Hi, next job: a room-service delivery robot for hotels. The customer is a hotel group that will own the fleet and pay for its own repairs. Staff load two separate orders, the robot takes the lift by itself, and the guest unloads at the room. Each order gets its own locked compartment with powered doors, good for 10 kg. Both must take a box 200 x 200 mm and 180 high, and one of them a box 220 high. A spilled 250 ml coffee has to stay inside, even on a ramp. Corridors are narrow, so the doors may never reach more than 60 mm past the machine's outline, and they must give way to a hand.

It has to turn on the spot in a 600 mm circle, stay under 1,050 mm tall with a touchscreen for a standing guest, and weigh at most 50 kg empty, so that two people can lift it. We need 1 m/s, 8 hours on a charge, 1:12 ramps with a full load, and 10 mm lift sills. If the power fails it must stop and stay put, on a ramp too. The emergency stop goes by ISO 13850. It charges on docks that the hotels already have: from behind, two contacts 76 mm apart and 106 mm above the floor, each needing a pad of 50 x 12 mm, at 29.4 V and 6 A. The group's technicians carry hex keys and a screwdriver, and they must reach the battery and the door works without stripping the machine.

We'd build 2,000 a year, for no more than 2,600 dollars each in parts and labour. We're a sheet-metal and plastics assembly house. Our largest stamping press is 45 tonnes, and we have no welders.

The designer's answer:

**What the brief comes down to**

At the mass limit the loaded robot is 50 + 20 = 70 kg. A 1:12 ramp pulls it back with 70 x 9.81 x 0.083 = 57 N. Starting at 0.5 m/s² adds 35 N and rolling drag about 14 N, so the wheels must push with 106 N. The 600 mm circle and the 60 mm door limit shape the layout more than any load does.

**1. Bays one above the other, wheels in the middle**

Two bays side by side, each 286 mm wide and 263 deep, have a diagonal of 630 mm before any wall is added. That breaks the 600 mm circle, so they are stacked.

The drive wheels sit on the middle axis. The farthest corner is then 272 mm away and the robot sweeps 543 mm. An axle moved 140 mm toward one end would make that about 790 mm.

The 8-inch screen lies on a 10 degree ramp in the cap, with its top at 923 mm. Its 164 mm glass stood upright on the 892 mm cap would reach 1,056.

**2. Keeping the drive wheels on the floor**

Four casters and two rigid drive wheels would leave the drive wheels hanging at the foot of a ramp. There the casters, 156 mm fore and aft, bridge a dip of about 6.5 mm. Each hub motor therefore sits in an aluminium carrier on two 12 mm posts, with 12 mm of travel up and 16 down.

- Two springs of 49 N and about 36 N of wheel and carrier put 134 N on each tyre. The payload goes to the casters.
- The tyre stands 46 mm outside the posts. Less the wheel's own 29 N, its load there is 105 N. With plain bushes 57 mm long and a friction of 0.2, that offset would cost 2 x 0.2 x 105 x 46 / 57 = 34 N of the tyre's load. Linear ball bushings avoid it.

**3. Driving, stopping and staying put**

- **Torque:** 106 N at a 70 mm radius is 3.7 N m a wheel. The direct-drive hub motors give 5 rated and 9 peak. At 164 rpm they run at 1.2 m/s.
- **Grip:** at the ramp's foot the springs lose 26 N a tyre, so 216 N remain and the start needs a friction of 0.49.
- **Holding:** shorted motor phases drag only while the wheels turn, so they can't hold on a ramp. Each motor has a 6 N m spring-applied brake. Together they hold 12 / 0.07 = 171 N against 57.
- **Order of braking:** those brakes alone would slow the empty robot at 171 / 44 = 3.9 m/s², enough to lift its casters. A resistor across the phases slows it first, and the spring brakes follow below 0.3 m/s, or after a fixed delay at the latest.

**4. Doors that wrap round the corner**

A leaf hinged at its outer edge would swing its 185 mm width out to the front or side. A roller shutter needs guide slots, which collect crumbs and drink. Instead each leaf hangs on an 80 mm driven link and a 50 mm guide link, below and above the bay. It steps out and then turns 50 degrees round the corner. It reaches 47 mm past the side in mid-swing and 36 when open.

The cost target decides the drive: one gearmotor a bay instead of one a leaf. A 3:1 belt turns the right link, and two 40-tooth gears couple it to the left.

- Each leaf with its links is under 1 kg, so even on a ramp the pair needs less than 0.2 N m before friction. The drive gives 1.5 at the links and opens in 2 s.
- A slip hub lets go at 1 N m, which is 3 N m at the links, or 38 N at the leaf's pin.
- A sprung steel slide latches both driven links directly, so a pull on a shut door bypasses gears and belt. A solenoid draws it with 3 N to spare over its spring.

**5. A frame without welds**

Four 20 x 20 aluminium uprights stand on the deck. Spring pins through them set the bay plates' height, and M5 screws hold them there. Two folded bulkheads carry the deck on the base plate.

Most sheet is galvanised steel, which needs no paint. The upper bay plate and the roof are aluminium. That saves about 2 kg each, high up, where mass hurts stability most.

**6. Bays that hold a spill and come out**

Each moulded liner has a sill 17 mm above its floor. With the door end downhill it holds a wedge 17 mm deep, 169 long and 275 wide, or 0.40 l. The loose spill tray takes up about 0.1 of that. Starting uphill at 0.5 m/s² shortens the wedge to 112 mm, or 0.26 l less the tray, so a 250 ml spill runs over. A 20 mm sill would hold 0.36 l less the tray, which is enough, and the boxes leave room for it.

**7. Power, sensing and wiring**

A 25.2 V, 25 Ah pack holds 630 Wh, which at 78 W lasts 8.1 hours. Two lidars look through slits in the skirt. Two depth cameras, two ultrasonic sensors, four cliff sensors and two bumpers cover the rest. One stop button sits 868 mm high at the camera end, and a second sits low at the door end. Their recesses are as white as the shells, so a yellow label on the floor of each gives the button its background.

Motor leads leave through the hollow axles and stand in loops that take the suspension's travel. Power cables climb the left rear upright and data cables the right one, clear of both scans.

**How the pieces are made**

- **Shells, leaves, liners, jambs:** injection-moulded ABS with 3 mm walls. At 2,000 a year the tools pay, and the bosses and ribs come with the shot. The skirt splits over the wheels so that each half draws endwise.
- **Large plates:** laser-cut and folded. Blanking the 300 x 360 deck would take 1,320 x 3.04 x 300 MPa = 1,200 kN, far over a 45 tonne press.
- **Guide links and leaf brackets:** stamped. A guide link needs about 180 kN, and we use 16,000 a year.
- **Gears:** moulded acetal, the belt pulley in one with its sector.
- **Pins:** cold-headed and riveted.
- **Posts:** turned and ground. **Carriers:** milled in one set-up.
- **Bought:** hub motors with brakes, casters, ball bushings, gearmotors, solenoids, belts, pack, driver, computers and sensors.

**Order of assembly**

1. Clamp the motors in their carriers and screw the posts to the battery tray.
2. Add the base plate with casters and contacts, then driver, bulkheads, boards and springs.
3. Slide in the pack, then close the base with the deck, which brings uprights, lidars and computer.
4. Build each bay upward: plate, bench-tested door drive, liner, jambs, leaves. The next plate's pointed pins make the leaves captive.
5. Fit roof, cables, cap, skirts, side panels and rear panel.

**Service**

- **Battery:** take off the rear skirt (four screws, one plug) and the retainer (two screws), unplug the pack's two leads, and pull it out by its strap.
- **Door works:** take off the rear panel (six screws) and unplug the bay's lamp, then open the doors and undo the liner's four screws. The liner slides out of the front and bares belt, gears, latch and switches.

**Check against the brief**

| Target | Verdict |
|---|---|
| 10 kg a bay | Casters met: under 200 N each on a ramp, rated 30 kg; sag of the liners' floors to be tested |
| Boxes 180 and 220 high | Met: 202 and 247 mm clear above the sills |
| 250 ml spill on a ramp | Met at a steady speed, about 0.3 l; missed when starting uphill, so the sill must rise to 20 mm; sealing to be tested |
| Doors within 60 mm | Met: 47 mm at worst |
| Doors locked, yielding to a hand | Latched when shut; slip force to be tested |
| 600 mm circle | Met: 543; the wider base must stay inside it |
| Under 1,050 mm, screen for a standing guest | Met: 923; the glass tips 10 degrees toward the guest, and reading it has to be tried |
| 50 kg empty | Not shown: 44 by estimate, before ballast and a wider base; to be weighed with them |
| 1 m/s | Met: 1.2 |
| Takes the lift by itself | Lift radio fitted; to be tested |
| 8 hours | To be tested: 8.1 hours at 78 W leaves almost no reserve, and a pack aged by 2% falls short, so it must grow or the draw must fall |
| 1:12 ramp, loaded | Torque met; grip on wet tile to be tested, with gentler starts or stiffer springs if it is under 0.49 |
| 10 mm sill | Missed from rest on smooth floors |
| Stops and holds without power | Brakes hold 171 N against 57; tyre grip and stopping to be tested; missed at speed if the pack drops out, when the robot nods hard |
| ISO 13850 | Upper button at hand height; the low one is only an extra. Both have a yellow background; circuit to be tested |
| Existing docks | Met: 56 x 14 mm pads, 76 apart, 106 high; 29.4 V suits seven cells at 4.2 V, and the 8 A fuse carries 6 A |
| Repairs with hand tools | Battery and door works met by layout; times to be tested. Nuts on casters, contacts and buttons need spanners, which the group must be asked to carry |
| 2,600 dollars | Not costed, so parts and labour must be priced before release; one motor a bay, unpainted galvanised sheet and jambs that fit either side serve it |

The weak spots are my own trade-offs:

- **Sill:** with the casters evenly loaded, a 10 mm sill asks about 194 N of the tyres, a friction of 0.72, and more at the door end, where the goods sit. On smoother floors the robot needs a run-up. The control must then back off and take each sill at speed, which is still to be programmed; how fast, fully loaded and without spilling a drink, has to be tested, and if no speed does both, the casters must grow. They fill their corners already, so the base would have to get wider and higher with them.
- **Stability:** soft springs and a narrow stance let a push of an estimated 23 to 35 N at the cap rock it until its plinth lands. The casters must stand farther out on a wider base. The 600 mm circle leaves 28 mm at each corner for it, which raises that push by a third at most, so ballast must go low down too, within the 6 kg or so that the mass limit leaves. The push that topples it has to be worked out and tested, and the grip at a ramp's foot reckoned again.
- **Sudden loss of the pack:** at speed the spring brakes bite at once and the robot nods hard. A capacitor on the power board must hold back both the spring brakes and the relay that shorts the phases, just long enough for the resistor to slow the robot first; its size has to be worked out.

The model that follows doesn't have these changes yet. The wider stance, the ballast, the capacitor, the higher bay sills, the reserve of charge, the pricing and the sill and toppling tests hold up its release.

design.py (build123d, millimetres) builds the pieces and their assembly, and ends with product, the parts list, where each made piece names the folder of its shop programs. Its other words: bodies: what moves as one, the first standing still; joins: how the copies of a body hold; joints: a tree, each at 0 in the pose drawn; stops: copies that meet at the end of a range; loops: pins that close a linkage; couples: gears, screws, belts and cables; rolls: how it runs on the floor; springs: their two ends; order: each copy with the way it comes from, and how far; show: about six seconds of the product at work; along: threaded on before the wire is fixed; bends: pressed aside as the other moves; carries: the load of its use; yearly: how many are made in a year; spec: the ratings, loads, sizes and flows of such a product; drives: what moves each axis; tools: tool points with their payload; harnesses: wires and cables with their ends, holds and runs, cut to length. Part 1 of 5:

FILE: design.py
"""Two-bay hotel delivery robot. The doors face -x (front), the left side faces -y, and the origin lies on the floor between the drive wheels."""

from collections import defaultdict
from functools import cache
from math import acos, asin, atan2, cos, degrees, hypot, pi, radians, sin, sqrt, tan

from build123d import *


SIDES = (1, -1)
UP, DOWN, FRONT, REAR, RIGHT, LEFT = (0, 0, 1), (0, 0, -1), (-1, 0, 0), (1, 0, 0), (0, 1, 0), (0, -1, 0)
ON_FLOOR = (Align.CENTER, Align.CENTER, Align.MIN)
HANGING = (Align.CENTER, Align.CENTER, Align.MAX)

# Stock and standard holes
PLATE, SHEET, THIN, ARM_T, CLAMP_T, COPPER_T, PCB_T, PANE_T = 3.04, 2.66, 1.52, 4.76, 7.94, 1.9, 1.6, 2
TAPE_T, TAPE_SQUEEZED, GASKET_T, GASKET_GAP = 3.2, 2.3, 1.6, 1.1
CLEAR = {2: 2.4, 2.5: 2.9, 3: 3.4, 4: 4.5, 5: 5.5, 6: 6.6, 10: 10.5}
LOOSE = {4: 5.2, 5: 6.2}  # where a large moulding meets folded sheet
CLINCH = {3: 4.2, 4: 5.4, 5: 6.4}
STANDOFF_HOLE, INSERT_HOLE, INSERT_L, PILOT = CLINCH[3], 5, 6, 2.3

# Skin. A plan is (half width at the middle, y of the corner centres).
WALL, DRAFT = 3, 0.6
SLOPE = tan(radians(DRAFT))
COVE_R, ROOT_R = WALL / 2, 1  # inside corners of the mouldings: between full walls, and at thin walls and bosses
SHUT_OFF = 3  # lean of the edges at which a mould's cavity shuts on its core
END_X, CORNER_R = 225, 80
CORNER_X = END_X - CORNER_R
BODY_PLAN, BASE_PLAN = (188, 106), (210, 118)
SKIRT_Z, SHOULDER_Z, LIP = (30, 249), (206, 236), 12
RIM_Y, RIM_LAND, PLINTH_FLARE = {-1: 184.3, 1: 187.6}, 1, 1  # where each half's top edge starts to lean in, and how much its plinth thins at the seam
FRONT_LIP_PLAN = (191, 106)  # swells more than the body, so that the lip over the front slit leans as a shut-off
SLITS = {-1: (112, 202, 227), 1: (40, 182, 214)}  # for each end: distance from the middle, lower and upper edge
SEAM_GAP, SEAM_SCREW_X, SEAM_SCREW_Z = 0.3, 10, (55, 195)
LIGHT_Y, LIGHT_Z, LIGHT_H = (92, 191), 156, 18
CLIFF_Y, CLIFF_Z, CLIFF_H = (158, 180), 46, 9
CLIFF_DIP, CLIFF_EYES = 40, (36, 45)  # the beam's angle below level, and the bearings of its two lenses on the corner
STOP_Z, STOP_POCKET_D, STOP_POCKET_DEPTH, STOP_HOLE = 148, 58, 18, 22.3  # IEC 60947-5-1 22 mm panel hole
STOP_NOTCH = (3.2, 1.8)  # IEC 60947-5-1 key recess
SONAR_Y, SONAR_Z, SONAR_HOLE = 62, 140, 20
PEG_Y, PEG_Z, PEG_D = 95, 106, 8
DOOR_SEAM_X, DOOR_GAP, LOWER_DOOR_SETBACK = -146, 2.3, 12
LEAF_H = (267, 322)
PANEL_Z, PANEL_JOINT_Y = (249.4, 844.4), 110
PANEL_NOTCH = (5, 62)  # at the foot of each side panel's front edge
CAP_Z, CAP_EDGE_R, CAP_DRAFT = (845, 892), 6, 1.5
CAP_STOP_Z, CAP_POCKET = sum(CAP_Z) / 2, (80, 41.5)  # second stop button, at the hand's height of ISO 13850, sunk behind the skin and the bumper
STOP_LABEL_T, STOP_LABEL_BORE, UPPER_STOP_LABEL, LOWER_STOP_LABEL_D = 0.4, 30, (36.5, 72), 50  # yellow, on the flat floors of both pockets
SCREEN_GLASS, SCREEN_VIEW, SCREEN_CASE = (164, 206, 2), (116, 180), (134, 186, 19)
SCREEN_TILT, SCREEN_AT, SCREEN_RECESS = 10, (-93, 0, 907), 1
SCREEN = Pos(SCREEN_AT) * Rot(0, -SCREEN_TILT, 0)

# Chassis
TRAY_Z, BASE_Z, DECK_Z = 28, 86, 160
TRAY_TOP, BASE_TOP, DECK_TOP = TRAY_Z + SHEET, BASE_Z + PLATE, DECK_Z + PLATE
WHEEL_D, WHEEL_W, WHEEL_Y, AXLE_D, AXLE_FLATS, AXLE_L = 140, 42, 165, 15, 13, 62
WHEEL_Z, MOTOR_SLOTS, MOTOR_POLES = WHEEL_D / 2, 24, 20
MOTOR_TOOTH_W, MOTOR_COIL_W = 6, (9.5, 11.5)  # a tooth of the hub motor's stator, and its coil at root and tip
# The holding brake in each hub motor: inner and outer radius, and the two faces from the middle of the wheel
HOLD_MAGNET, HOLD_COIL, HOLD_LINING = ((10, 32), (-11.5, 4)), ((18, 28), (-11.3, 0)), ((42, 52), (-18, -17))
HOLD_GAP, HOLD_ARMATURE_T, HOLD_PIN_D, HOLD_PIN_R = 0.2, 4, 4, 14
BUMPER_W, BUMPER_H, BUMPER_PROUD, BUMPER_LEAD_Y = 12, 9, 6, -70  # flush at the middle of the sides, proud at the ends
CASTER_X, CASTER_Y, CASTER_D, CASTER_TRAIL = 156, 123, 75, 18  # the largest that swivel between skirt and battery tray
POST_X, POST_Y, POST_D, POST_PLAY, POST_THREAD = 47, 119, 12, 0.01, 14  # 12 g6
BUMP, DROOP = 12, 16  # travel up and down; the tyres reach into the foot of a ramp while the casters bridge it
POST_L = DECK_Z - TRAY_TOP
POST_SEAT, POST_SPIGOT, POST_CHAMFER = 8, (7.96, 2.3), 0.4  # 8 H7 in tray and deck
POST_GROOVE_D, POST_CLIP_T, POST_CLIP_Z, SPRING_SEAT = 10, 1.2, DECK_Z - 3.7, (37, 13, 3)  # DIN 6799 size 10, ISO 7093 size 12
CARRIER, AXLE_SLOT_DEPTH, CLAMP_SCREWS, CARRIER_THREAD = (138, 31.75, 38.1), 12.7, (32, 16), 14
CARRIER_Z = WHEEL_Z + AXLE_FLATS / 2 - AXLE_SLOT_DEPTH
SLIDE_BUSH_D, SLIDE_BUSH_L, SLIDE_FLANGE, SLIDE_SCREWS, SLIDE_GRIP, SLIDE_THREAD = 21, 57, (42, 27, 6), 32, 1.9, 10  # LMH12LUU
SLIDE_Z, SPRING_Z, SPRING_TOP = CARRIER_Z - SLIDE_FLANGE[2], CARRIER_Z + CARRIER[2], POST_CLIP_Z - SPRING_SEAT[2]
SPRING = {"wire": 2.2, "outer": 27, "active_coils": 8, "free_length": 76.5, "fitted_length": round(SPRING_TOP - SPRING_Z, 1)}
SLEEVE_D, SLEEVE_BORE = 18, 11.6
DROOP_SLEEVE_L, BUMP_SLEEVE_L = SLIDE_Z - DROOP - TRAY_TOP, SPRING_TOP - BUMP - SLIDE_Z - SLIDE_BUSH_L
LEAD_WINDOW, LEAD_WINDOW_Y, LEAD_TIE, LEAD_TIE_ANGLE = (64, 56), 88, (-48, 66), 60  # the tie is turned so that the motor lead loops clear of the base plate
BATTERY, BATTERY_PAD, BATTERY_PAD_Z = (300, 125, 53), (90, 12, TAPE_T), TRAY_Z + 15.5
BATTERY_STOP_X, BATTERY_STRAP, BATTERY_STRAP_AT = BATTERY[0] / 2 + TAPE_SQUEEZED, (22, 56, 20), (-29, 27)
TRAY_HALF_W, TRAY_REAR_X, TRAY_WALL_X, TRAY_FLANGE_Y, RETAINER_SCREW = 63, 191, (70, 146), 97, (181, 42)
TRAY_EDGE_BREAK = 0.3  # on the underside, which a hand meets when it lifts the robot; drawn square
BULKHEAD_X, BULKHEAD_FLANGE, BULKHEAD_W, BULKHEAD_WINDOW = 80, 29, 356, (220, 40)
BULKHEAD_H = DECK_Z - BASE_TOP
UPRIGHT, UPRIGHT_X, FRONT_UPRIGHT_Y, REAR_UPRIGHT_Y = 20, 98, 166, 70
TRAY_SCREW_X, TRAY_SCREW_Y, DECK_SCREW_Y = 135, 87, 125
END_TAB_X, SEAM_TAB_Y, SEAM_TAB_W = 206, 206.5, 36
END_TAB_H = {-1: 30, 1: 34}
DECK_SIZE, DECK_CABLE_HOLES, BATTERY_LEAD_HOLE, GROMMET_HOLE = (300, 360), ((55, -72), (55, -30)), (180, 17), 26
CONTACT_Y, CONTACT_BAR, CONTACT_STUDS, CONTACT_BLOCK = 38, (56, 14), 32, (148, 26, 18)
CONTACT_SLEEVE, CONTACT_RECESS, NUT_H, RING_T = 2, 1, 3.2, 0.8

# Upper frame and bays
LEVELS = (243, 519, 840)  # undersides of the lower bay plate, upper bay plate and roof
UPRIGHT_L, UPRIGHT_CORE, UPRIGHT_THREAD = LEVELS[2] - DECK_TOP, 4.2, 16
MOUTH_X, PLATE_HALF_W, PLATE_FRONT_X, PLATE_REAR_X = -175, 166, -184, 209
FRAME_TAB_H, FRAME_SCREW_Z, PANEL_TAB_H, PANEL_SCREW_Z = 26, 17, 32, 22
REST_PIN_D, REST_PIN_L, REST_PIN_TAIL = 5, 30, 5  # ISO 8752; the tail lies beyond the upright's axis
REST_PINS_Z = [z - REST_PIN_D / 2 - DECK_TOP for z in LEVELS[:2]]  # up the upright; the bay plates lie on them
PLATE_FRONT_Y, SILL_GAP, SILL_SEAL = 142, 1.5, (2.2, 3)
HOOK_X, HOOK_TAB_Y, HOOK_NECK = -62, 174, 3.3
REAR_TAB_X, REAR_TAB_Y, CORNER_TAB_ANGLE, CORNER_TAB_INSET = 216, 90, 12, 3.4
TRUNK_HOLE = (101, 106)
CAP_SCREWS, CAP_RESTS = ((-30, 168), (150, 142)), (-166, 126)
LINER_W, LINER_R, LINER_DRAFT, LINER_UNDER, LINER_OVER, LINER_SCREW_EDGE = 286, 18, 1, 27, 18, 45  # it slides out between the open doors
LINER_L = UPRIGHT_X - UPRIGHT / 2 - MOUTH_X
DRIVE_Z = [z + 2 * PLATE for z in LEVELS[:2]]  # tops of the door drive plates
BAY_H = [LEVELS[bay + 1] - DRIVE_Z[bay] for bay in (0, 1)]
LINER_H = [h - LINER_UNDER - LINER_OVER for h in BAY_H]
JAMB_EDGE_Y, JAMB_CRADLE, JAMB_PLAY = 181, 8, 0.1  # each jamb reaches round the liner's corners
JAMB_WELL = (17, 12.7)  # outside and inside, at the floor
LAMP_DROP, LAMP_BOSS_H, LAMP_PANE = 34, 9, (56, 16)
SPILL_TRAY, BAY_SILL_Z, BAY_SILL_TONGUE = (236, 246, 12), (24.4, 47), (8, 2)  # the sill's edges, above the drive plate
APRON_X, APRON_W, APRON_T, APRON_Z, NOSE_X, NOSE_W = 22, 244, 2.5, 15.5, 9, 20  # behind the mouth; the apron passes over sectors and leaf brackets

# Door linkage of the right leaf
DRIVEN_PIVOT, DRIVEN_L, DRIVEN_ANGLE = (-120, 75), 80, 225
GUIDE_PIVOT, GUIDE_L, GUIDE_ANGLE = (-135, 115), 50, 230
DOOR_SWING, LINK_W, ARM_W, ARM_WAIST = 92, 15, 18, (40, 7)  # the waist clears the guide link when open
END_FLOAT, LEAF_FLOAT = 1.5, 0.6  # of an arm under the plate above, and of a leaf between its links
PIN_D, PIN_PLAY, SPIGOT_D, RIVET_HEAD_D, COLLAR_D, COLLAR_H = 6, 0.06, 7, 9.4, 12, 2.5
BUSH_D, BUSH_FLANGE_T, CLIP_GROOVE_D, CLIP_T = 8, 1, 5, 0.7
TOP_PIN_L, TOP_PIN_POINT, TOP_PIN_TIP = 16, 4.5, 2
LINK_Z = COLLAR_H + BUSH_FLANGE_T
LINK_TOP = LINK_Z + ARM_T
BRACKET_Z = LINK_TOP + LINK_Z
BRACKET_X, BRACKET_Y, BRACKET_H, LEAF_SCREW_Y, LEAF_SCREW_Z = -200, (41, 69), 41, (47, 63), 34
LEAF_MIDDLE = [(h - END_FLOAT - LEAF_FLOAT) / 2 for h in BAY_H]  # above the drive plate
BAR, BAR_AT, BAR_Z, BAR_SCREW_Z, BAR_END_PITCH, BAR_THREAD = (7.938, 15.875), (96, 10.7), 16, (21, 31), 8, 9
BAR_L = [h - LINK_TOP - END_FLOAT - BAR_Z for h in BAY_H]
BAR_TAB_X = BAR_AT[0] + BAR[0] / 2 + ARM_T
MODULE, SECTOR_TEETH, SECTOR_WEB, SECTOR_RIM, SECTOR_EDGE, SECTOR_EDGE_ANGLE, SECTOR_SCREWS, BACKLASH = 1.5, 60, 3, 5, 10, 50, (31, 41), 0.25
TRANSFER_TEETH, TRANSFER_FACE, TRANSFER_Z = 40, 7, 10.5  # two gears behind the pivots couple the sectors, so that no tooth leaves the cover of the liner
TRANSFER_R, MESH_CENTRES = MODULE * TRANSFER_TEETH / 2, MODULE * (SECTOR_TEETH + TRANSFER_TEETH) / 2
MESH_ANGLE = degrees(asin((TRANSFER_R - DRIVEN_PIVOT[1]) / MESH_CENTRES))
TRANSFER_PIVOT = (DRIVEN_PIVOT[0] + MESH_CENTRES * cos(radians(MESH_ANGLE)), TRANSFER_R)
BELT_PITCH, BELT_L, BELT_W, BELT_T, BELT_Z, PULLEY_TEETH = 3, 630, 6, 1.3, 12.5, (48, 16)  # 3GT
SECTOR_H, BELT_GROOVE = 11, (1.25, 1.9)
SHORT_CLIP_Z, LONG_CLIP_Z = round(LINK_Z + PLATE + 0.35, 1), round(LINK_TOP + SECTOR_H + 0.45, 1)
PITCH_R = [n * BELT_PITCH / (2 * pi) for n in PULLEY_TEETH]
PULLEY_R = [r - 0.38 for r in PITCH_R]
BELT_SPAN = (BELT_L - pi * sum(PITCH_R)) / 2
BELT_CENTRES = (BELT_SPAN + sqrt(BELT_SPAN**2 - 2 * (PITCH_R[0] - PITCH_R[1]) ** 2)) / 2
MOTOR_Y = 14
BELT_ANGLE = degrees(asin((MOTOR_Y - DRIVEN_PIVOT[1]) / BELT_CENTRES))
MOTOR_X = DRIVEN_PIVOT[0] + BELT_CENTRES * cos(radians(BELT_ANGLE))
MOUNT_H, MOUNT_SPAN, MOUNT_SCREW, SET_SCREW_Z = 30, 56, (19, 38), 25
SLIP_DISC_D, SLIP_SLEEVE_D, SLIP_NUT_D, PULLEY_Z = 24, 9, 14, (BELT_Z - 1.5, BELT_Z + BELT_W + 1.5)  # slips at 1 N m, which is 3 N m at the links
MOTOR_SCREWS = [(x, y) for x in (9, -9) for y in (9, -24)]
MOUNT_SHIFT = -7.5  # middle of the mount from the motor's shaft
DRIVE_SCREWS = ((-70, 132), (-70, -132), (96, -20))
# The latch's two lugs stand beside a tooth on each driven link, so that a pull on a shut leaf goes through steel and past gears and belt
TOOTH, TOOTH_X, TOOTH_Y, LATCH_PLAY = (22, 8), -150, 20, 1
LATCH_T, LATCH_W, LATCH_X, LATCH_LUG, LATCH_STROKE, LATCH_FLOAT = 2.28, 14, (-157, 164), (14, 12), 8, 0.1
LATCH_GUIDES, LATCH_SHOULDER, LATCH_TAB_H, HOOK_HOLE = ((-135, 0), (100, 0)), (6, 2.6), 18, 10
SOLENOID, SOLENOID_AT, SOLENOID_FOOT, SOLENOID_HOLES, PLUNGER, PLUNGER_OUT = (37, 18, 24), (30, -20), (10, 2), ((6, -14), (31, -14)), (8, 30), 10
BUFFER_D, BUFFER_H, BUFFER_REACH = 12, 7, (34, 24)
SWITCH, SWITCH_Y, SWITCH_HOLES, SWITCH_REACH, SWITCH_PRESS = (19.8, 10.2, 6.4), -8.5, ((-4.75, -10.7), (4.75, -10.7)), (29, 22), 0.95

# Electrics
STANDOFF_L, PCB_CORNER, PCB_HOLE, DOOR_MOTOR_L = 12, 3, 3.2, 72
POWER_BOARD, POWER_BOARD_AT, POWER_BOARD_HOLES = (76, 276), (134, 0), [(x, y) for x in (-19, 33) for y in (-159, -95, 0, 95)]
POWER_BOARD_MIDDLE, POWER_BOARD_WINDOW = (0, -26), (CASTER_X - POWER_BOARD_AT[0], -CASTER_Y, 24)  # its left end reaches round a caster's nut
MAIN_BOARD, MAIN_BOARD_AT, MAIN_BOARD_HOLES = (70, 110), (-150, 0), [(x, y) for x in (-30, 30) for y in (-50, 50)]
DOOR_BOARD, DOOR_BOARD_AT, DOOR_BOARD_HOLES = (64, 70), (156, -108), [(x, y) for x in (-28, 28) for y in (-31, 31)]
BRAKE_BOARD, BRAKE_BOARD_AT, BRAKE_BOARD_HOLES, PHASE_PITCH, PHASE_HOLE = (42, 44), (56, 76), [(0, 17), (0, -17)], 4.8, 1.6
LIGHT_BOARD, LIGHT_BOARD_HOLES, LIGHT_BOARD_X, LIGHT_BOARD_Y = (78, 16), [(-33, 0), (33, 0)], 192, 133
DRIVER, DRIVER_Z, DRIVER_HOLES = (128, 97, 31), BASE_Z + 6, [(x, y) for x in (-70, 70) for y in (-40, 40)]
COMPUTER, COMPUTER_X, COMPUTER_HOLES = (110, 130, 42), -50, [(x, y) for x in (-18, 45) for y in (-72, 72)]
LIDAR_X, LIDAR_W, LIDAR_HOLES, FRONT_LIDAR_Z, LIDAR_FOOT_SCREW = 178, 56, 43, 183, (-126, 18)
SLIT_LINER_BOSSES = {-1: ((-124, 160), (-140, 62)), 1: ((112, 162), (196, 46))}
SLIT_LINER_T, SLIT_LINER_DROP = 2, 5.5
CAMERA, CAMERA_HOLES, CAMERA_TILT, CAMERA_HEEL_X, CAMERA_RISE = (90, 25, 25), 45, 15, 188, 27
FLOOR_CAMERA_TILT, FLOOR_CAMERA_HEEL_X, FLOOR_CAMERA_KNEE, FLOOR_CAMERA_RISE, FLOOR_CAMERA_W = 35, 176, 55, 22, 70
CAMERA_WINDOW, CAMERA_WINDOW_Z = (104, 36), (44, 41)
CAMERA_SCREW, SERVICE_SCREW = (200, 54), (176, 54)
SERVICE_X, SERVICE_W, SERVICE_H, BUTTON_Z, BUTTON_PITCH, BUTTON_HOLE = 218, 144, 142, 46, 36, 16.2
VENT_Y, VENT_Z, FAN_HOLES, SPEAKER_HOLES = 36, 104, 50, 42
RADIO, RADIO_X, RADIO_Z, RADIO_HOLE_Y, ANTENNA, ANTENNA_Y, ANTENNA_Z = (40, 50, 14), 110, 896, 30, (60, 14, 0.6), 75.5, 872
VESA, CLAMP_SPAN = 75, 200  # VESA MIS-D 75
TIE_MOUNT, STOP_BODY_L, STOP_HEAD_H, BUTTON_BODY_L = (19, 19, 4.5), 30, 17.5, 24
SOCKET_MOUTHS = {"XT60": (14.4, 7, 8), "MR30": (12, 6, 6), "JST PH 6": (14.2, 4.9, 4.5), "JST PH 8": (18.2, 4.9, 4.5), "JST PH 2": (6.2, 4.9, 4.5),
                 "JST XH 3": (10.2, 6, 5), "JST XH 4": (12.7, 6, 5), "Mini-Fit 2x3": (14.2, 10, 9), "JST GH 4": (6.6, 4.6, 3), "Micro-Fit 2x1": (4.3, 7.3, 6),
                 "USB-A": (12.5, 5.1, 12), "USB-C": (8.4, 2.6, 6.5), "RJ45": (11.9, 6.9, 13), "U.FL": (3.4, 3.4, 0.8)}
SOCKETS = {  # of the bought units: kind, middle of the mouth, way out, way along the row
    "Servo driver": {"supply": ("XT60", (DRIVER[0] / 2, 18, 21), REAR, RIGHT), "control": ("JST XH 4", (-DRIVER[0] / 2, 22, 21), FRONT, RIGHT),
                     **{f"phases {side}": ("MR30", (54, side * DRIVER[1] / 2, 21), (0, side, 0), REAR) for side in SIDES},
                     **{f"encoder {side}": ("JST PH 8", (20, side * DRIVER[1] / 2, 14), (0, side, 0), REAR) for side in SIDES}},
    "Navigation computer": {"supply": ("Micro-Fit 2x1", (COMPUTER[0] / 2, -40, 24), REAR, RIGHT), "serial": ("JST XH 3", (COMPUTER[0] / 2, -20, 24), REAR, RIGHT),
                            **{f"lidar {end}": ("JST GH 4", (end * COMPUTER[0] / 2, 10, 20), (end, 0, 0), RIGHT) for end in SIDES},
                            **{f"usb {k}": ("USB-A", (12 - 24 * k, COMPUTER[1] / 2, 22), RIGHT, REAR) for k in range(3)},
                            "ethernet": ("RJ45", (34, COMPUTER[1] / 2, 22), RIGHT, REAR)},
    "Screen": {name: (kind, (SCREEN_CASE[0] / 2, y, -11), REAR, UP if kind == "U.FL" else RIGHT) for name, kind, y in (
        ("supply", "Micro-Fit 2x1", -65), ("4G", "U.FL", -35), ("radio", "JST GH 4", -10), ("Wi-Fi", "U.FL", 15), ("ethernet", "RJ45", 45), ("speaker", "JST PH 2", 72))},
    "Depth camera": {"usb": ("USB-C", (CAMERA[0] / 2, 0, CAMERA[2] / 2), REAR, UP)},
    "Lift radio": {"serial": ("JST GH 4", (-RADIO[0] / 2, 0, 8), FRONT, RIGHT), "antenna": ("U.FL", (12, 0, RADIO[2]), UP, RIGHT)},
    "Door motor": {"plug": ("JST PH 6", (0, -DOOR_MOTOR_L, 12.5), LEFT, REAR)},
    "Stop button": {"contacts": ("JST XH 4", (0, 0, -STOP_BODY_L), DOWN, RIGHT)},
    "Release button": {"contacts": ("Mini-Fit 2x3", (0, 0, -STOP_BODY_L), DOWN, RIGHT)},
}


# ---------------------------------------------------------------- shared features


def polar(centre, radius, angle):
    return (centre[0] + radius * cos(radians(angle)), centre[1] + radius * sin(radians(angle)))


def both_sides(*points):
    """The points, each with its mirror image across the middle plane."""
    return [(p[0], side * p[1], *p[2:]) for p in points for side in SIDES]


def facing(point, way, x_dir=None):
    """A place at the point whose z runs along the way."""
    return Location(Plane(origin=point, z_dir=way, x_dir=x_dir))


def block(xs, ys, zs):
    """A box between the given limits."""
    low = [min(span) for span in (xs, ys, zs)]
    return Solid.make_box(*(max(span) - min(span) for span in (xs, ys, zs)), Plane(low))


def taper(d, length, draft=DRAFT):
    """A cone that is d across at z = 0 and grows with the draft (or shrinks, if that is negative)."""
    return Solid.make_cone(d / 2, d / 2 + length * tan(radians(draft)), length)


def sharp_edges(part, inside=True):
    """The edges at which a solid's faces meet in an inside corner, or in an outside one."""
    normals = defaultdict(list)
    for face in part.faces():
        for edge in face.edges():
            normals[edge].append(face.normal_at(edge @ 0.5))
    corners = [(edge, *pair) for edge, pair in normals.items() if len(pair) == 2 and pair[0].get_angle(pair[1]) > 30]
    return ShapeList(edge for edge, a, b in corners if (a.cross(b).dot(edge % 0.5) < 0) == inside)


def insert_hole(depth):
    """The seat of an M4 heat-set insert, and the core beyond it."""
    with BuildPart() as hole:
        Cylinder(INSERT_HOLE / 2, INSERT_L + 1, align=ON_FLOOR)
        if depth > INSERT_L + 1.5:
            with Locations((0, 0, INSERT_L + 1)):
                add(taper(INSERT_HOLE, depth - INSERT_L - 1, -DRAFT))
    return hole.part


def plan(sizes, inset=0, z=0, crease=0, longer=0):
    """The robot's outline: flat ends, round corners and swelling sides, which leave the middle at the crease angle."""
    (half_width, corner_y), corner_x, end_x = sizes, CORNER_X + longer, END_X + longer - inset
    focus = polar((0, half_width), -CORNER_R, 90 - crease)
    lean = 2 * degrees(atan2(focus[1] - corner_y, corner_x - focus[0])) - crease
    x, y = polar((corner_x, corner_y), CORNER_R - inset, 90 - lean)
    with BuildSketch(Plane.XY.offset(z)) as outline:
        with BuildLine():
            for side in SIDES:
                middle = (0, side * (half_width - inset))
                Line((side * end_x, -corner_y), (side * end_x, corner_y))
                if not crease:
                    ThreePointArc((-x, side * y), middle, (x, side * y))
                for end in SIDES:
                    if crease:
                        TangentArc(middle, (end * x, side * y), tangent=(end, -side * tan(radians(crease))))
                    RadiusArc((end * x, side * y), (end * end_x, side * corner_y), end * side * (CORNER_R - inset))
        make_face()
    return outline.sketch


def column(sizes, inset, z0, z1, crease=0, longer=0):
    with BuildPart() as solid:
        extrude(plan(sizes, inset, z0, crease, longer), z1 - z0, dir=UP)
    return solid.part


def prism_x(ys, z, height, xs, radius=None, draft=0):
    """A window along x, from xs[0] to xs[1]: round-ended, or with the given corner radius."""
    with BuildPart() as solid:
        with BuildSketch(Plane.YZ.offset(xs[0])):
            with Locations((sum(ys) / 2, z)):
                if radius:
                    RectangleRounded(abs(ys[1] - ys[0]), height, radius)
                else:
                    SlotOverall(abs(ys[1] - ys[0]), height)
        extrude(amount=xs[1] - xs[0], taper=draft)
    return solid.part


def folded(points, t, width):
    """A strip of sheet, bent at an inside radius of one thickness. Its underside follows the (x, z) points; it is centred on y = 0."""
    corners = [Vector(p) for p in points]
    ways = [(b - a).normalized() for a, b in zip(corners, corners[1:])]
    normals = [Vector(-way.Y, way.X) for way in ways]
    pairs = zip([normals[0], *normals], [*normals, normals[-1]])
    upper = [p + (a + b) * (t / (1 + a.dot(b))) for p, (a, b) in zip(corners, pairs)]
    with BuildPart() as strip:
        with BuildSketch(Plane.XZ) as section:
            Polygon(*corners, *upper[::-1], align=None)
            for k in range(1, len(corners) - 1):
                rises = ways[k - 1].cross(ways[k]).Z > 0
                for point, outside in ((corners[k], rises), (upper[k], not rises)):
                    fillet(section.vertices().sort_by_distance(point)[0], 2 * t if outside else t)
        extrude(amount=width / 2, both=True)
    return strip.part


def tab(t, width, height, root=1):
    """A flange whose outer face lies on x = 0. It reaches z = height, upward or downward."""
    heel = 0 if height > 0 else -t
    return folded([(-2 * t - root, 0), (heel, 0), (heel, height)], t, width)


# ---------------------------------------------------------------- skirt


@cache
def skirt_body(inset, upper=BODY_PLAN):
    """The base, its shoulder and the foot of the body as one solid."""
    low, high = (z - min(inset, WALL) / 3 for z in SHOULDER_Z)
    with BuildPart() as body:
        add(column(BASE_PLAN, inset, SKIRT_Z[0] - 10, low, 2 * DRAFT))  # the halves meet at a slight crease, for draft
        sections = []
        for k in range(5):
            blend = (1 - cos(pi * k / 4)) / 2
            sizes = [a + (b - a) * blend for a, b in zip(BASE_PLAN, upper)]
            sections.append(plan(sizes, inset, low + (high - low) * k / 4, DRAFT * (2 - blend)))
        loft(sections)
        add(column(upper, inset, high, SKIRT_Z[1] + inset, DRAFT))
    return body.part


def wedge(end, start, z0, z1, opening, back=0):
    """A slab from the start to beyond that end of the robot, which opens (1) or closes (-1) with the draft."""
    near, far = -back, END_X + 60 - start
    with BuildPart() as slab:
        with BuildSketch(Plane.XZ):
            rise = opening * SLOPE
            corners = [(near, z0 - near * rise), (far, z0 - far * rise), (far, z1 + far * rise), (near, z1 + near * rise)]
            Polygon(*[(end * (start + run), z) for run, z in corners][::end], align=None)
        extrude(amount=END_X + 60, both=True)
    return slab.part


def slit(end, grown=0):
    start, z0, z1 = SLITS[end]
    return wedge(end, start, z0 - grown, z1 + grown, 1, back=grown)


def skirt_slab(end, inset):
    """The height of a skirt half, with the draft of its bottom flange and, at the front, of its sill."""
    top = SKIRT_Z[1] - inset if end < 0 else SKIRT_Z[1] + LIP
    return wedge(end, SEAM_GAP, SKIRT_Z[0] + inset, top, -1, back=2 * inset)


def plinth(inset):
    """The bumper's outline, or what lies so far behind it."""
    return column(BASE_PLAN, inset, -CLIFF_Z, CLIFF_Z, 2 * DRAFT, BUMPER_PROUD)


def plinth_slab(end):
    return wedge(end, SEAM_GAP, SKIRT_Z[0] - BUMPER_H, SKIRT_Z[0] + BUMPER_H, -1)


def leaning_in(y, xs, lean=SHUT_OFF):
    """Points of an edge that leaves the seam at y and leans toward the middle."""
    return [(x, y - (x if sum(xs) > 0 else -x) * tan(radians(lean))) for x in sorted(xs)]


def between_sides(corners, z0, z1):
    """All that lies between an edge on the right and its mirror image."""
    with BuildPart() as room:
        with BuildSketch(Plane.XY.offset(z0)):
            Polygon(*[(x, -y) for x, y in corners], *corners[::-1], align=None)
        extrude(amount=z1 - z0)
    return room.part


def sill_opening(grown=0):
    """The room that the front sill leaves for the lower bay plate."""
    corners = [(PLATE_FRONT_X - SILL_GAP - grown, PLATE_FRONT_Y + 2), (DOOR_SEAM_X - 4 - grown, 171), *leaning_in(RIM_Y[-1] + grown, (-125, 10))]
    return between_sides(corners, LEVELS[0] - 3, LEVELS[0] + 50)


def rim_ledge(side):
    """Widens the rear half's top edge toward the corner, so that this edge leans more than the wall."""
    y, land = RIM_Y[1], SKIRT_Z[1] - RIM_LAND
    with BuildPart() as ledge:
        with BuildSketch(Plane.YZ):
            Polygon(*[(side * (y + out), land + up) for out, up in ((0, 0), (LIP, -LIP), (LIP, LIP), (0, LIP))][::side], align=None)
        extrude(amount=END_X, dir=(*polar((0, 0), 1, -side * SHUT_OFF), 0))
    return ledge.part


def skirt_opening(end, grown=0):
    """All that lies inside the lips of a skirt half."""
    with BuildPart() as room:
        add(skirt_body(LIP - grown, FRONT_LIP_PLAN if end < 0 else BODY_PLAN))
        split(bisect_by=Plane.XY.offset(PEG_Z))
        add(plinth(BUMPER_W + WALL - grown))
        add(between_sides(leaning_in(BASE_PLAN[0] - BUMPER_W - WALL + PLINTH_FLARE + grown, (-5 * end, 54 * end), SHUT_OFF + 0.5), -CLIFF_Z, CLIFF_Z))
        if end < 0:
            split(bisect_by=Plane.XY.offset(LEVELS[0] - 2), keep=Keep.BOTTOM)
            add(sill_opening(grown))
            add(stop_pocket(WALL - grown), mode=Mode.SUBTRACT)
    return room.part


STOP_SEAT = facing((STOP_POCKET_DEPTH - END_X, 0, STOP_Z), FRONT, UP)


def stop_pocket(grown=0):
    with BuildPart() as pocket:
        add(facing((STOP_POCKET_DEPTH - END_X + grown, 0, STOP_Z), FRONT) * taper(STOP_POCKET_D - 4 + 2 * grown, 40, 6))
        fillet(pocket.edges().sort_by(Axis.X)[-1], COVE_R + grown)
    return pocket.part


def stop_hole(depth, height):
    """A stop button's panel hole with its key recess, from below its seat to above it."""
    with BuildPart() as hole:
        with BuildSketch(Plane.XY.offset(-depth)):
            Circle(STOP_HOLE / 2)
            with Locations((STOP_HOLE / 2, 0)):
                Rectangle(2 * STOP_NOTCH[1], STOP_NOTCH[0])
        extrude(amount=depth + height)
    return hole.part


def seam_screws(end):
    """Where the heads of a skirt half's four screws bear."""
    return [facing((end * SEAM_SCREW_X, side * (BASE_PLAN[0] - 0.1), z), (0, side, 0)) for side in SIDES for z in SEAM_SCREW_Z]


@cache
def skirt_moulding(end):
    """A skirt half as it leaves the mould, which draws along x."""
    outward = (end * (CORNER_X + 5), end * (END_X + 5))

    def coves(room, above=0):
        return [e for e in sharp_edges(room, inside=False) if end * e.center().X > -WALL - 1 and above < e.center().Z < SKIRT_Z[1]]

    with BuildPart() as room:
        add(skirt_body(WALL))
        add(skirt_slab(end, WALL), mode=Mode.INTERSECT)
        add(slit(end, WALL), mode=Mode.SUBTRACT)
        fillet(sharp_edges(room.part), WALL)
        if end < 0:
            add(stop_pocket(WALL), mode=Mode.SUBTRACT)
        else:  # the shoulder meets this slit's lip in a wedge, where a full cove would make a lump
            fillet(coves(room.part, above=PEG_Z), COVE_R / 2)
        fillet(coves(room.part), COVE_R)
        if end > 0:
            add([rim_ledge(side) for side in SIDES], mode=Mode.SUBTRACT)
    with BuildPart() as skirt:
        add(skirt_body(0))
        add(skirt_slab(end, 0), mode=Mode.INTERSECT)
        add(plinth(BUMPER_W) & plinth_slab(end))  # backs the bumper, with a notch for its lead
        fillet(sharp_edges(skirt.part), COVE_R)
        add(prism_x([end * BUMPER_LEAD_Y + y for y in (-3, 3)], SKIRT_Z[0] - BUMPER_H, 2 * BUMPER_H, outward, 2.5), mode=Mode.SUBTRACT)
        add(room.part, mode=Mode.SUBTRACT)
        add(skirt_opening(end), mode=Mode.SUBTRACT)
        add(slit(end), mode=Mode.SUBTRACT)
        for side in SIDES:
            add(prism_x([side * y for y in LIGHT_Y], LIGHT_Z, LIGHT_H, outward), mode=Mode.SUBTRACT)
            add(prism_x([side * y for y in CLIFF_Y], CLIFF_Z, CLIFF_H, outward), mode=Mode.SUBTRACT)
            with Locations(facing((end * (END_TAB_X - 7), side * PEG_Y, PEG_Z), (end, 0, 0))):  # locating peg
                add(taper(PEG_D, END_X - END_TAB_X + 5))
                add(taper(PEG_D - 3, END_X - END_TAB_X + 4, -DRAFT), mode=Mode.SUBTRACT)
        if end < 0:
            add(stop_pocket(), mode=Mode.SUBTRACT)
            add(STOP_SEAT * stop_hole(2 * WALL, WALL), mode=Mode.SUBTRACT)
        else:  # openings for the charging contacts and the ultrasonic sensors
            half = CONTACT_BLOCK[0] / 2 + 1
            add(prism_x((-half, half), PEG_Z, CONTACT_BLOCK[1] + 2, outward, 6), mode=Mode.SUBTRACT)
            with Locations(*[facing(p, REAR) for p in both_sides((END_X, SONAR_Y, SONAR_Z))]):
                Hole(SONAR_HOLE / 2, 2 * WALL)
    return skirt.part


def skirt_half(end):
    with BuildPart() as skirt:
        add(skirt_moulding(end))
        with Locations(*seam_screws(end)):
            Hole(LOOSE[5] / 2, 2 * WALL)
    return skirt.part


def make_front_skirt():
    return skirt_half(-1)


def make_rear_skirt():
    return skirt_half(1)


def skirt_layer(outer, inner, region):
    """What lies between two depths under the base's surface, within the region."""
    with BuildPart() as layer:
        add(region)
        add(column(BASE_PLAN, outer, 0, SHOULDER_Z[0]), mode=Mode.INTERSECT)
        add(column(BASE_PLAN, inner, 0, SHOULDER_Z[0]), mode=Mode.SUBTRACT)
    return layer.part


def light_outline(side, inset):
    """A corner light as seen along x, with its draft."""
    ys = (side * (LIGHT_Y[0] + inset), side * (LIGHT_Y[1] - inset))
    return prism_x(ys, LIGHT_Z, LIGHT_H - 2 * inset, (CORNER_X + 16, END_X + 5), draft=DRAFT)


def diffuser(side):
    """A corner light, drawn for the rear end; it also fits the front corner diagonally opposite."""
    with BuildPart() as lens:
        add(skirt_layer(0, WALL + 1, light_outline(side, 0.1)))
        add(skirt_layer(WALL + 0.05, WALL + 2, light_outline(side, -3.5)))  # bonding flange
        add(skirt_layer(2.2, 2 * LIP, light_outline(side, 2.1)), mode=Mode.SUBTRACT)
        for along, _ in LIGHT_BOARD_HOLES:  # bosses for the light board
            y = LIGHT_BOARD_Y + along
            length = CORNER_X + sqrt(CORNER_R**2 - max(y - BASE_PLAN[1], 0) ** 2) - LIGHT_BOARD_X
            place = facing((LIGHT_BOARD_X, side * y, LIGHT_Z), REAR)
            add(skirt_layer(1, 4 * LIP, place * taper(5.6, length + 5)))
            add(place * taper(PILOT, min(length - 4, 22), -DRAFT), mode=Mode.SUBTRACT)
    return lens.part


def make_diffuser_a():
    return diffuser(1)


def make_diffuser_b():
    return diffuser(-1)


def slit_floor_z(end):
    return SLITS[end][1] - SLIT_LINER_DROP


def slit_liner(end):
    """The floor and back wall of a lidar slit, on four bosses."""
    top = slit_floor_z(end)
    under, crest = top - SLIT_LINER_T, SLITS[end][2] + 2
    edge = {-1: [(SLITS[-1][0], 240)], 1: [(140, 46), (118, 116), (2, 240)]}[end]
    line = [(x, -y) for x, y in edge[::-1]] + edge
    lean = (crest - under) * SLOPE * 1.4
    with BuildPart() as wall:
        for z, ahead, behind in ((under, 0, 3), (crest, lean, 3 - lean)):
            with BuildSketch(Plane.XY.offset(z)):
                Polygon(*[(end * (x - ahead), y) for x, y in line], *[(end * (x - behind), y) for x, y in line[::-1]], align=None)
        loft(ruled=True)
        with BuildSketch(Plane.YZ):
            foot, head = {-1: (189, 173), 1: (193, 190)}[end]
            Polygon((-foot, under), (foot, under), (head, crest), (-head, crest), align=None)
        extrude(amount=END_X, both=True, mode=Mode.INTERSECT)
    with BuildPart() as liner:
        add(column(BASE_PLAN, WALL + 2, under, top))
        with BuildSketch(Plane.XY.offset(under)):
            Polygon(*[(end * (x - 1), y) for x, y in line], (end * END_X, 240), (end * END_X, -240), align=None)
        extrude(amount=SLIT_LINER_T, dir=UP, mode=Mode.INTERSECT)
        add(wall.part)
        fillet([e for e in sharp_edges(liner.part).filter_by(Plane.XY) if e.length > LIP], ROOT_R)
        with BuildSketch(Plane.XY.offset(under)):
            with Locations((end * LIDAR_X, 0)):
                RectangleRounded(LIDAR_W + 2, LIDAR_W + 2, 8)
        extrude(amount=SLIT_LINER_T, mode=Mode.SUBTRACT)
        with Locations(*[(x, y, DECK_TOP) for x, y in both_sides(*SLIT_LINER_BOSSES[end])]):
            add(taper(6, under - DECK_TOP + 0.5))
            add(taper(PILOT, min(under - DECK_TOP, 12), -DRAFT), mode=Mode.SUBTRACT)
    return liner.part


def make_front_slit_liner():
    return slit_liner(-1)


def make_rear_slit_liner():
    return slit_liner(1)


# ---------------------------------------------------------------- panels, doors and cap

PANEL_FIXINGS_Z = (LEVELS[0] + PANEL_SCREW_Z, LEVELS[1] + PANEL_SCREW_Z, LEVELS[2] + PLATE - PANEL_SCREW_Z)
CAMERA_WINDOWS_Z = (LEVELS[0] + PLATE + CAMERA_WINDOW_Z[0], LEVELS[2] - CAMERA_WINDOW_Z[1])
SERVICE_Z = LEVELS[1] + PLATE


def corner_screw(side, z, inset=0):
    """A place on the rear corner, square to its surface."""
    x, y = polar((CORNER_X, BODY_PLAN[1]), CORNER_R - inset, CORNER_TAB_ANGLE)
    return facing((x, side * y, z), (*polar((0, 0), 1, side * CORNER_TAB_ANGLE), 0))


@cache
def side_panel_moulding(side):
    with BuildPart() as ribs:
        for x in (-128, 0, 110):
            add(block((x - 0.8, x + 0.8), (0, side * 200), (PANEL_Z[0] + 25, PANEL_Z[1] - 30)))
        for z in (330, 440, 610, 740):
            add(block((-128, 140), (0, side * 200), (z - 0.8, z + 0.8)))
        add(column(BODY_PLAN, 1, *PANEL_Z), mode=Mode.INTERSECT)
        add(column(BODY_PLAN, WALL + 2.8, *PANEL_Z), mode=Mode.SUBTRACT)
    with BuildPart() as panel:
        add(column(BODY_PLAN, 0, *PANEL_Z))
        add(column(BODY_PLAN, WALL, *PANEL_Z), mode=Mode.SUBTRACT)
        add(block((DOOR_SEAM_X, END_X + 5), (side * (PANEL_JOINT_Y + SEAM_GAP), side * 200), PANEL_Z), mode=Mode.INTERSECT)
        with BuildSketch(Plane.XZ):
            with Locations((DOOR_SEAM_X, PANEL_Z[0])):
                RectangleRounded(2 * PANEL_NOTCH[0], 2 * PANEL_NOTCH[1], 3)
        extrude(amount=200, both=True, mode=Mode.SUBTRACT)
        add(ribs.part)
        with Locations(*[facing((HOOK_X, side * (HOOK_TAB_Y + 0.1), z), (0, side, 0)) for z in PANEL_FIXINGS_Z]):
            add(taper(9.5, 12))
            add(insert_hole(10.5), mode=Mode.SUBTRACT)
    return panel.part


def side_panel(side):
    with BuildPart() as panel:
        add(side_panel_moulding(side))
        with Locations(*[corner_screw(side, z) for z in PANEL_FIXINGS_Z]):
            Hole(LOOSE[4] / 2, 2 * WALL)
    return panel.part


def make_right_panel():
    return side_panel(1)


def make_left_panel():
    return side_panel(-1)


def rear_screws():
    return [facing((REAR_TAB_X + 2.5, side * REAR_TAB_Y, z), REAR) for z in PANEL_FIXINGS_Z for side in SIDES]


def make_rear_panel():
    half, through = PANEL_JOINT_Y - SEAM_GAP, (END_X - WALL, END_X)
    with BuildPart() as panel:
        add(block(through, (-half, half), PANEL_Z))
        with Locations(*rear_screws()):
            with Locations((0, 0, -2.5)):
                add(taper(15, END_X - REAR_TAB_X - 1, 3))
            add(taper(10, 10, 3), mode=Mode.SUBTRACT)
            Hole(LOOSE[4] / 2, WALL)
        with BuildSketch(Plane.YZ.offset(through[0])):
            with Locations(*[(0, z) for z in CAMERA_WINDOWS_Z]):
                RectangleRounded(*CAMERA_WINDOW, 10)
            with Locations((0, SERVICE_Z + BUTTON_Z)):
                RectangleRounded(3 * BUTTON_PITCH + 4, 34, 10)
            with Locations(*[(side * VENT_Y, SERVICE_Z + VENT_Z) for side in SIDES]):
                with GridLocations(0, 7, 1, 7):
                    SlotOverall(44, 3)
        extrude(amount=WALL, mode=Mode.SUBTRACT)
        for y in (-102, -78, 78, 102):
            add(block((through[0] - 2.8, through[0]), (y - 0.8, y + 0.8), (PANEL_Z[0] + 6, PANEL_Z[1] - 6)))
    return panel.part


def pane(size, radius):
    with BuildPart() as window:
        with BuildSketch():
            RectangleRounded(*size, radius)
        extrude(amount=PANE_T)
    return window.part


def make_camera_window():
    return pane((CAMERA_WINDOW[0] + 12, CAMERA_WINDOW[1] + 12), 8)


def make_lamp_window():
    return pane(LAMP_PANE, 2)


def leaf_slab(bay, inset):
    """The height of a leaf, with the draft of its upper and lower edge."""
    return wedge(-1, DOOR_GAP - DOOR_SEAM_X, inset - LEAF_H[bay] / 2, LEAF_H[bay] / 2 - inset, -1, back=8 * inset)


def leaf_insets(bay):
    """How far a leaf's face and the edge of its lips lie under the body's surface."""
    return (LOWER_DOOR_SETBACK, LOWER_DOOR_SETBACK + 6) if bay == 0 else (0, LOWER_DOOR_SETBACK)

def leaf(bay):
    """The right leaf about its middle height; turned over, it is the left one."""
    face, lip = leaf_insets(bay)
    with BuildPart() as room:
        add(column(BODY_PLAN, face + WALL, -200, 200))
        add(leaf_slab(bay, 2.5), mode=Mode.INTERSECT)
        fillet(sharp_edges(room.part, inside=False) - room.faces().sort_by(Axis.X)[-1].edges(), COVE_R)
    with BuildPart() as door:
        add(column(BODY_PLAN, face, -200, 200))
        add(leaf_slab(bay, 0), mode=Mode.INTERSECT)
        add(room.part, mode=Mode.SUBTRACT)
        add(column(BODY_PLAN, lip, -200, 200), mode=Mode.SUBTRACT)
        split(bisect_by=Plane.XZ.offset(-DOOR_GAP / 2), keep=Keep.BOTTOM)
        back = face + WALL - END_X
        add(block((back - 1, back + 2.8), (DOOR_GAP / 2 + 0.2, DOOR_GAP / 2 + 2), (2 - LEAF_H[bay] / 2, LEAF_H[bay] / 2 - 2)))  # land for the foam tape
        for y in (33, 90):  # ribs
            add(block((back - 1, back + 2.8), (y - 0.8, y + 0.8), (8 - LEAF_H[bay] / 2, LEAF_H[bay] / 2 - 8)))
        screw_z = LEAF_MIDDLE[bay] - BRACKET_Z - LEAF_SCREW_Z
        with Locations(*[facing((BRACKET_X, y, way * screw_z), FRONT) for y in LEAF_SCREW_Y for way in SIDES]):
            add(taper(9.2, BRACKET_X - back + 1, 1))
            fillet([e for e in sharp_edges(door.part) if e.is_closed], ROOT_R)
            add(insert_hole(BRACKET_X - back), mode=Mode.SUBTRACT)
    return door.part


def make_lower_leaf():
    return leaf(0)


def make_upper_leaf():
    return leaf(1)


@cache
def screen_hump():
    """The ramp under the screen, which falls away to the rear and to both sides."""
    foot, crest = ((SCREEN * Pos(x, 0, 0)).position for x in (-125, 84))
    with BuildPart() as hump:
        with BuildSketch(Plane.XZ):
            with BuildLine():
                ramp = Line((foot.X, foot.Z), (crest.X, crest.Z))
                brow = JernArc(ramp @ 1, ramp % 1, 90, -SCREEN_TILT - 1)
                back = TangentArc(brow @ 1, (END_X - 10, CAP_Z[1] - 7), tangent=brow % 1)
                Polyline(back @ 1, (END_X - 10, CAP_Z[0]), (foot.X, CAP_Z[0]), ramp @ 0)
            make_face()
        extrude(amount=300, both=True)
        with BuildSketch(Plane.YZ) as section:
            flank = [(220, CAP_Z[0]), (220, CAP_Z[1] - 1), (152, CAP_Z[1] - 1), (94, 934)]
            Polygon(*flank, *[(-y, z) for y, z in flank[::-1]], align=None)
            fillet([v for v in section.vertices() if abs(v.X) == flank[2][0]], 60)
        extrude(amount=300, both=True, mode=Mode.INTERSECT)
        fillet([e for e in hump.edges() if e.bounding_box().size.X > 5 and e.center().Z > CAP_Z[1]], 20)
        add(column(BODY_PLAN, CAP_EDGE_R + 2, CAP_Z[1] - 4, 950), mode=Mode.INTERSECT)
    return hump.part


@cache
def cap_body(inset):
    with BuildPart() as body:
        extrude(plan(BODY_PLAN, inset, CAP_Z[0] - 2 * inset), CAP_Z[1] - CAP_Z[0] + inset, taper=CAP_DRAFT)
        fillet(body.edges().group_by(Axis.Z)[-1], CAP_EDGE_R - inset)
        with Locations((0, 0, -inset)):
            add(screen_hump())
    return body.part


def cap_wall(y, z, inset=0):
    """A place on the cap's rear wall, outside or inside, facing outward."""
    x = END_X - inset - (z - CAP_Z[0] + 2 * inset) * tan(radians(CAP_DRAFT))
    return Pos(x, y, z) * Rot(0, -CAP_DRAFT, 0) * facing((0, 0, 0), REAR, UP)


CAP_STOP_SEAT = Pos(-STOP_POCKET_DEPTH, 0) * cap_wall(0, CAP_STOP_Z)


def cap_stop_pocket():
    """Room for a palm round the stop button, and its panel hole."""
    face = facing(CAP_STOP_SEAT.position, REAR, UP)
    with BuildPart() as pocket:
        with BuildSketch(Plane(face).offset(-1)) as mouth:
            Trapezoid(*CAP_POCKET, 90 - CAP_DRAFT, rotation=90)
            fillet(mouth.vertices(), 2)
        extrude(amount=60, taper=-DRAFT)
        split(bisect_by=Plane(CAP_STOP_SEAT))
        fillet(pocket.faces().sort_by(Axis.X)[0].edges(), COVE_R)
        add(face * stop_hole(WALL + 1, WALL))
    return pocket.part


def cap_stop_housing():
    """The pocket's walls run up to the cap's top, so that they leave no undercut inside."""
    foot = (CAP_STOP_SEAT * Pos(CAP_Z[0] - CAP_STOP_Z, 0, -WALL)).position
    with BuildPart() as housing:
        with BuildSketch(Plane.XY.offset(CAP_Z[0])):
            with Locations((foot.X, 0)):
                Rectangle(2 * STOP_POCKET_DEPTH, CAP_POCKET[0] + WALL, align=(Align.MIN, Align.CENTER))
        extrude(amount=CAP_Z[1] - CAP_Z[0], taper=-CAP_DRAFT)
        fillet([e for e in sharp_edges(housing.part, inside=False) if e.bounding_box().size.Z > WALL], WALL)
    return housing.part


def make_top_cap():
    roof = LEVELS[2] + PLATE
    with BuildPart() as bosses:
        with Locations(*[(x, y, roof) for x, y in both_sides(*CAP_SCREWS, CAP_RESTS)]):
            add(taper(8.5, 70))
            add(insert_hole(68), mode=Mode.SUBTRACT)
        with Locations(*both_sides((RADIO_X, RADIO_HOLE_Y, RADIO_Z))):
            add(taper(6, 25))
            add(taper(PILOT, 25, -DRAFT), mode=Mode.SUBTRACT)
        add(cap_stop_housing())
        add(cap_body(WALL / 2), mode=Mode.INTERSECT)
    with BuildPart() as cap:
        add(cap_body(0))
        add(cap_body(WALL), mode=Mode.SUBTRACT)
        add(bosses.part)
        fillet([e for e in sharp_edges(cap.part) if e.center().X > END_X - 2 * STOP_POCKET_DEPTH], COVE_R)
        add(cap_stop_pocket(), mode=Mode.SUBTRACT)
        with BuildSketch(Plane(SCREEN).offset(-SCREEN_RECESS)):
            RectangleRounded(SCREEN_GLASS[0] + 1, SCREEN_GLASS[1] + 1, 5.5)
        extrude(amount=2 * WALL, mode=Mode.SUBTRACT)
        with BuildSketch(Plane.XY.offset(CAP_Z[0])):
            with Locations((SCREEN_AT[0], 0)):
                RectangleRounded(SCREEN_CASE[0] + 1, SCREEN_CASE[1] + 2, 5)
        extrude(amount=100, mode=Mode.SUBTRACT)
    return cap.part


def make_screen_gasket():  # drawn at its free thickness
    with BuildPart() as gasket:
        with BuildSketch():
            RectangleRounded(SCREEN_GLASS[0] - 2, SCREEN_GLASS[1] - 2, 4)
            RectangleRounded(SCREEN_GLASS[0] - 12, SCREEN_GLASS[1] - 12, 2, mode=Mode.SUBTRACT)
        extrude(amount=GASKET_T)
    return gasket.part


# ---------------------------------------------------------------- chassis

POSTS = [(end * POST_X, side * POST_Y) for side in SIDES for end in SIDES]
CASTERS = both_sides((-CASTER_X, CASTER_Y), (CASTER_X, CASTER_Y))
UPRIGHTS = both_sides((-UPRIGHT_X, FRONT_UPRIGHT_Y), (UPRIGHT_X, REAR_UPRIGHT_Y))
TRAY_SCREWS = both_sides((TRAY_SCREW_X, TRAY_SCREW_Y), (-TRAY_SCREW_X, TRAY_SCREW_Y))
INNER_BULKHEAD_SCREWS = both_sides((UPRIGHT_X, TRAY_SCREW_Y), (-UPRIGHT_X, TRAY_SCREW_Y))
OUTER_BULKHEAD_SCREWS = both_sides((UPRIGHT_X, FRONT_UPRIGHT_Y), (-UPRIGHT_X, FRONT_UPRIGHT_Y))
DECK_SCREWS = both_sides((UPRIGHT_X, DECK_SCREW_Y), (-UPRIGHT_X, DECK_SCREW_Y))
CONTACT_STUDS_Y = [side * CONTACT_Y + way * CONTACT_STUDS / 2 for side in SIDES for way in SIDES]
SLIDE_SCREWS_X = [end * POST_X + way * SLIDE_SCREWS / 2 for end in SIDES for way in SIDES]
BRAKE_STANDOFFS = [(x + dx, y + dy) for x, y in both_sides(BRAKE_BOARD_AT) for dx, dy in BRAKE_BOARD_HOLES]


def shifted(at, points):
    return [(at[0] + x, at[1] + y) for x, y in points]


def grid(dx, dy):
    return [(a * dx / 2, b * dy / 2) for a in SIDES for b in SIDES]


def holes(d, points):
    """A sketch of round holes at the points."""
    with BuildSketch() as pattern:
        with Locations(*points):
            Circle(d / 2)
    return pattern.sketch


def make_battery_tray():
    """Hangs under the base plate. Its wings carry the feet of the suspension posts, and are forked so that a hub motor comes out downward."""
    edge, wall, rise = TRAY_HALF_W - SHEET - 1, TRAY_HALF_W + SHEET, BASE_Z - TRAY_TOP
    with BuildPart() as tray:
        with BuildSketch():
            with Locations(((TRAY_REAR_X - TRAY_WALL_X[1]) / 2, 0)):
                Rectangle(TRAY_REAR_X + TRAY_WALL_X[1], 2 * edge)
            RectangleRounded(2 * POST_X + 30, 2 * POST_Y + 30, 12)
            with Locations(*both_sides((0, POST_Y))):
                RectangleRounded(CLAMP_SCREWS[0] + 22, 86, 10, mode=Mode.SUBTRACT)
            add(holes(POST_SEAT, POSTS), mode=Mode.SUBTRACT)
            add(holes(CLINCH[4], both_sides(RETAINER_SCREW)), mode=Mode.SUBTRACT)
        extrude(amount=SHEET)
        with Locations(*[Pos(end * sum(TRAY_WALL_X) / 2, 0) * Rot(0, 0, side * 90) for end in SIDES for side in SIDES]):
            add(folded([(edge, 0), (wall, 0), (wall, rise), (TRAY_FLANGE_Y, rise)], SHEET, TRAY_WALL_X[1] - TRAY_WALL_X[0]))
        with Locations(Pos(-BATTERY_STOP_X - SHEET, 0) * Rot(0, 0, 180)):
            add(tab(SHEET, 100, 22, root=5))
        with Locations(*[(x, y, rise) for x, y in TRAY_SCREWS + INNER_BULKHEAD_SCREWS]):
            Cylinder(CLINCH[5] / 2, SHEET, align=ON_FLOOR, mode=Mode.SUBTRACT)
    return tray.part


def make_battery_retainer():
    """Its slots let it clamp the pack between two foam pads; with it off, the pack slides freely."""
    foot = TRAY_REAR_X - BATTERY_STOP_X
    with BuildPart() as retainer:
        add(folded([(0, 20), (0, 0), (foot, 0)], SHEET, 2 * RETAINER_SCREW[1] + 20))
        with BuildSketch():
            with Locations(*both_sides((RETAINER_SCREW[0] - BATTERY_STOP_X, RETAINER_SCREW[1]))):
                SlotCenterToCenter(4, CLEAR[4])
        extrude(amount=SHEET, mode=Mode.SUBTRACT)
    return retainer.part


def make_base_plate():
    standoffs = shifted(POWER_BOARD_AT, POWER_BOARD_HOLES) + shifted(MAIN_BOARD_AT, MAIN_BOARD_HOLES) + DRIVER_HOLES + BRAKE_STANDOFFS
    with BuildPart() as plate:
        with BuildSketch():
            add(plan(BASE_PLAN, 10))
            Rectangle(2 * (END_TAB_X - 2 * PLATE - 1), 2 * END_X, mode=Mode.INTERSECT)
            with Locations(*both_sides((0, WHEEL_Y - 1))):  # wheel
                RectangleRounded(WHEEL_D + 12, WHEEL_W + 10, 4, mode=Mode.SUBTRACT)
            with Locations(*both_sides((0, POST_Y + 5))):  # carrier
                RectangleRounded(CARRIER[0] + 8, 48, 4, mode=Mode.SUBTRACT)
            with Locations(*both_sides((0, LEAD_WINDOW_Y))):  # motor lead
                RectangleRounded(*LEAD_WINDOW, 10, mode=Mode.SUBTRACT)
            add(holes(GROMMET_HOLE, [BATTERY_LEAD_HOLE]), mode=Mode.SUBTRACT)
            add(holes(10, both_sides(RETAINER_SCREW)), mode=Mode.SUBTRACT)  # for a driver
            add(holes(CLEAR[10], CASTERS), mode=Mode.SUBTRACT)
            add(holes(CLEAR[5], TRAY_SCREWS + INNER_BULKHEAD_SCREWS), mode=Mode.SUBTRACT)
            add(holes(CLINCH[5], OUTER_BULKHEAD_SCREWS), mode=Mode.SUBTRACT)
            add(holes(STANDOFF_HOLE, standoffs), mode=Mode.SUBTRACT)
        extrude(amount=PLATE)
        for way in SIDES:
            with Locations(Pos(way * END_TAB_X, 0) * Rot(0, 0, 90 - way * 90)):
                add(tab(PLATE, 2 * PEG_Y + 22, END_TAB_H[way]))
            with Locations(*[facing(p, REAR) for p in both_sides((way * END_TAB_X, PEG_Y, PEG_Z - BASE_Z))]):
                Cylinder(PEG_D / 2 + 0.4, 2 * PLATE, mode=Mode.SUBTRACT)
            with Locations(Pos(0, way * SEAM_TAB_Y) * Rot(0, 0, way * 90)):
                add(seam_tab(SEAM_SCREW_Z[0] - BASE_Z, 2))
        for d, ys in ((13, CONTACT_STUDS_Y), (CLEAR[3], (CONTACT_Y, -CONTACT_Y))):
            with Locations(*[facing((END_TAB_X, y, PEG_Z - BASE_Z), REAR) for y in ys]):
                Hole(d / 2, PLATE)
    return plate.part


def seam_tab(screw_z, root):
    """A flange behind the seam of the skirt, with a clinch nut for each half."""
    with BuildPart() as flange:
        add(tab(PLATE, SEAM_TAB_W, screw_z + (8 if screw_z > 0 else -8), root))
        with Locations(*[facing(p, REAR) for p in both_sides((0, SEAM_SCREW_X, screw_z))]):
            Hole(CLINCH[5] / 2, PLATE)
    return flange.part
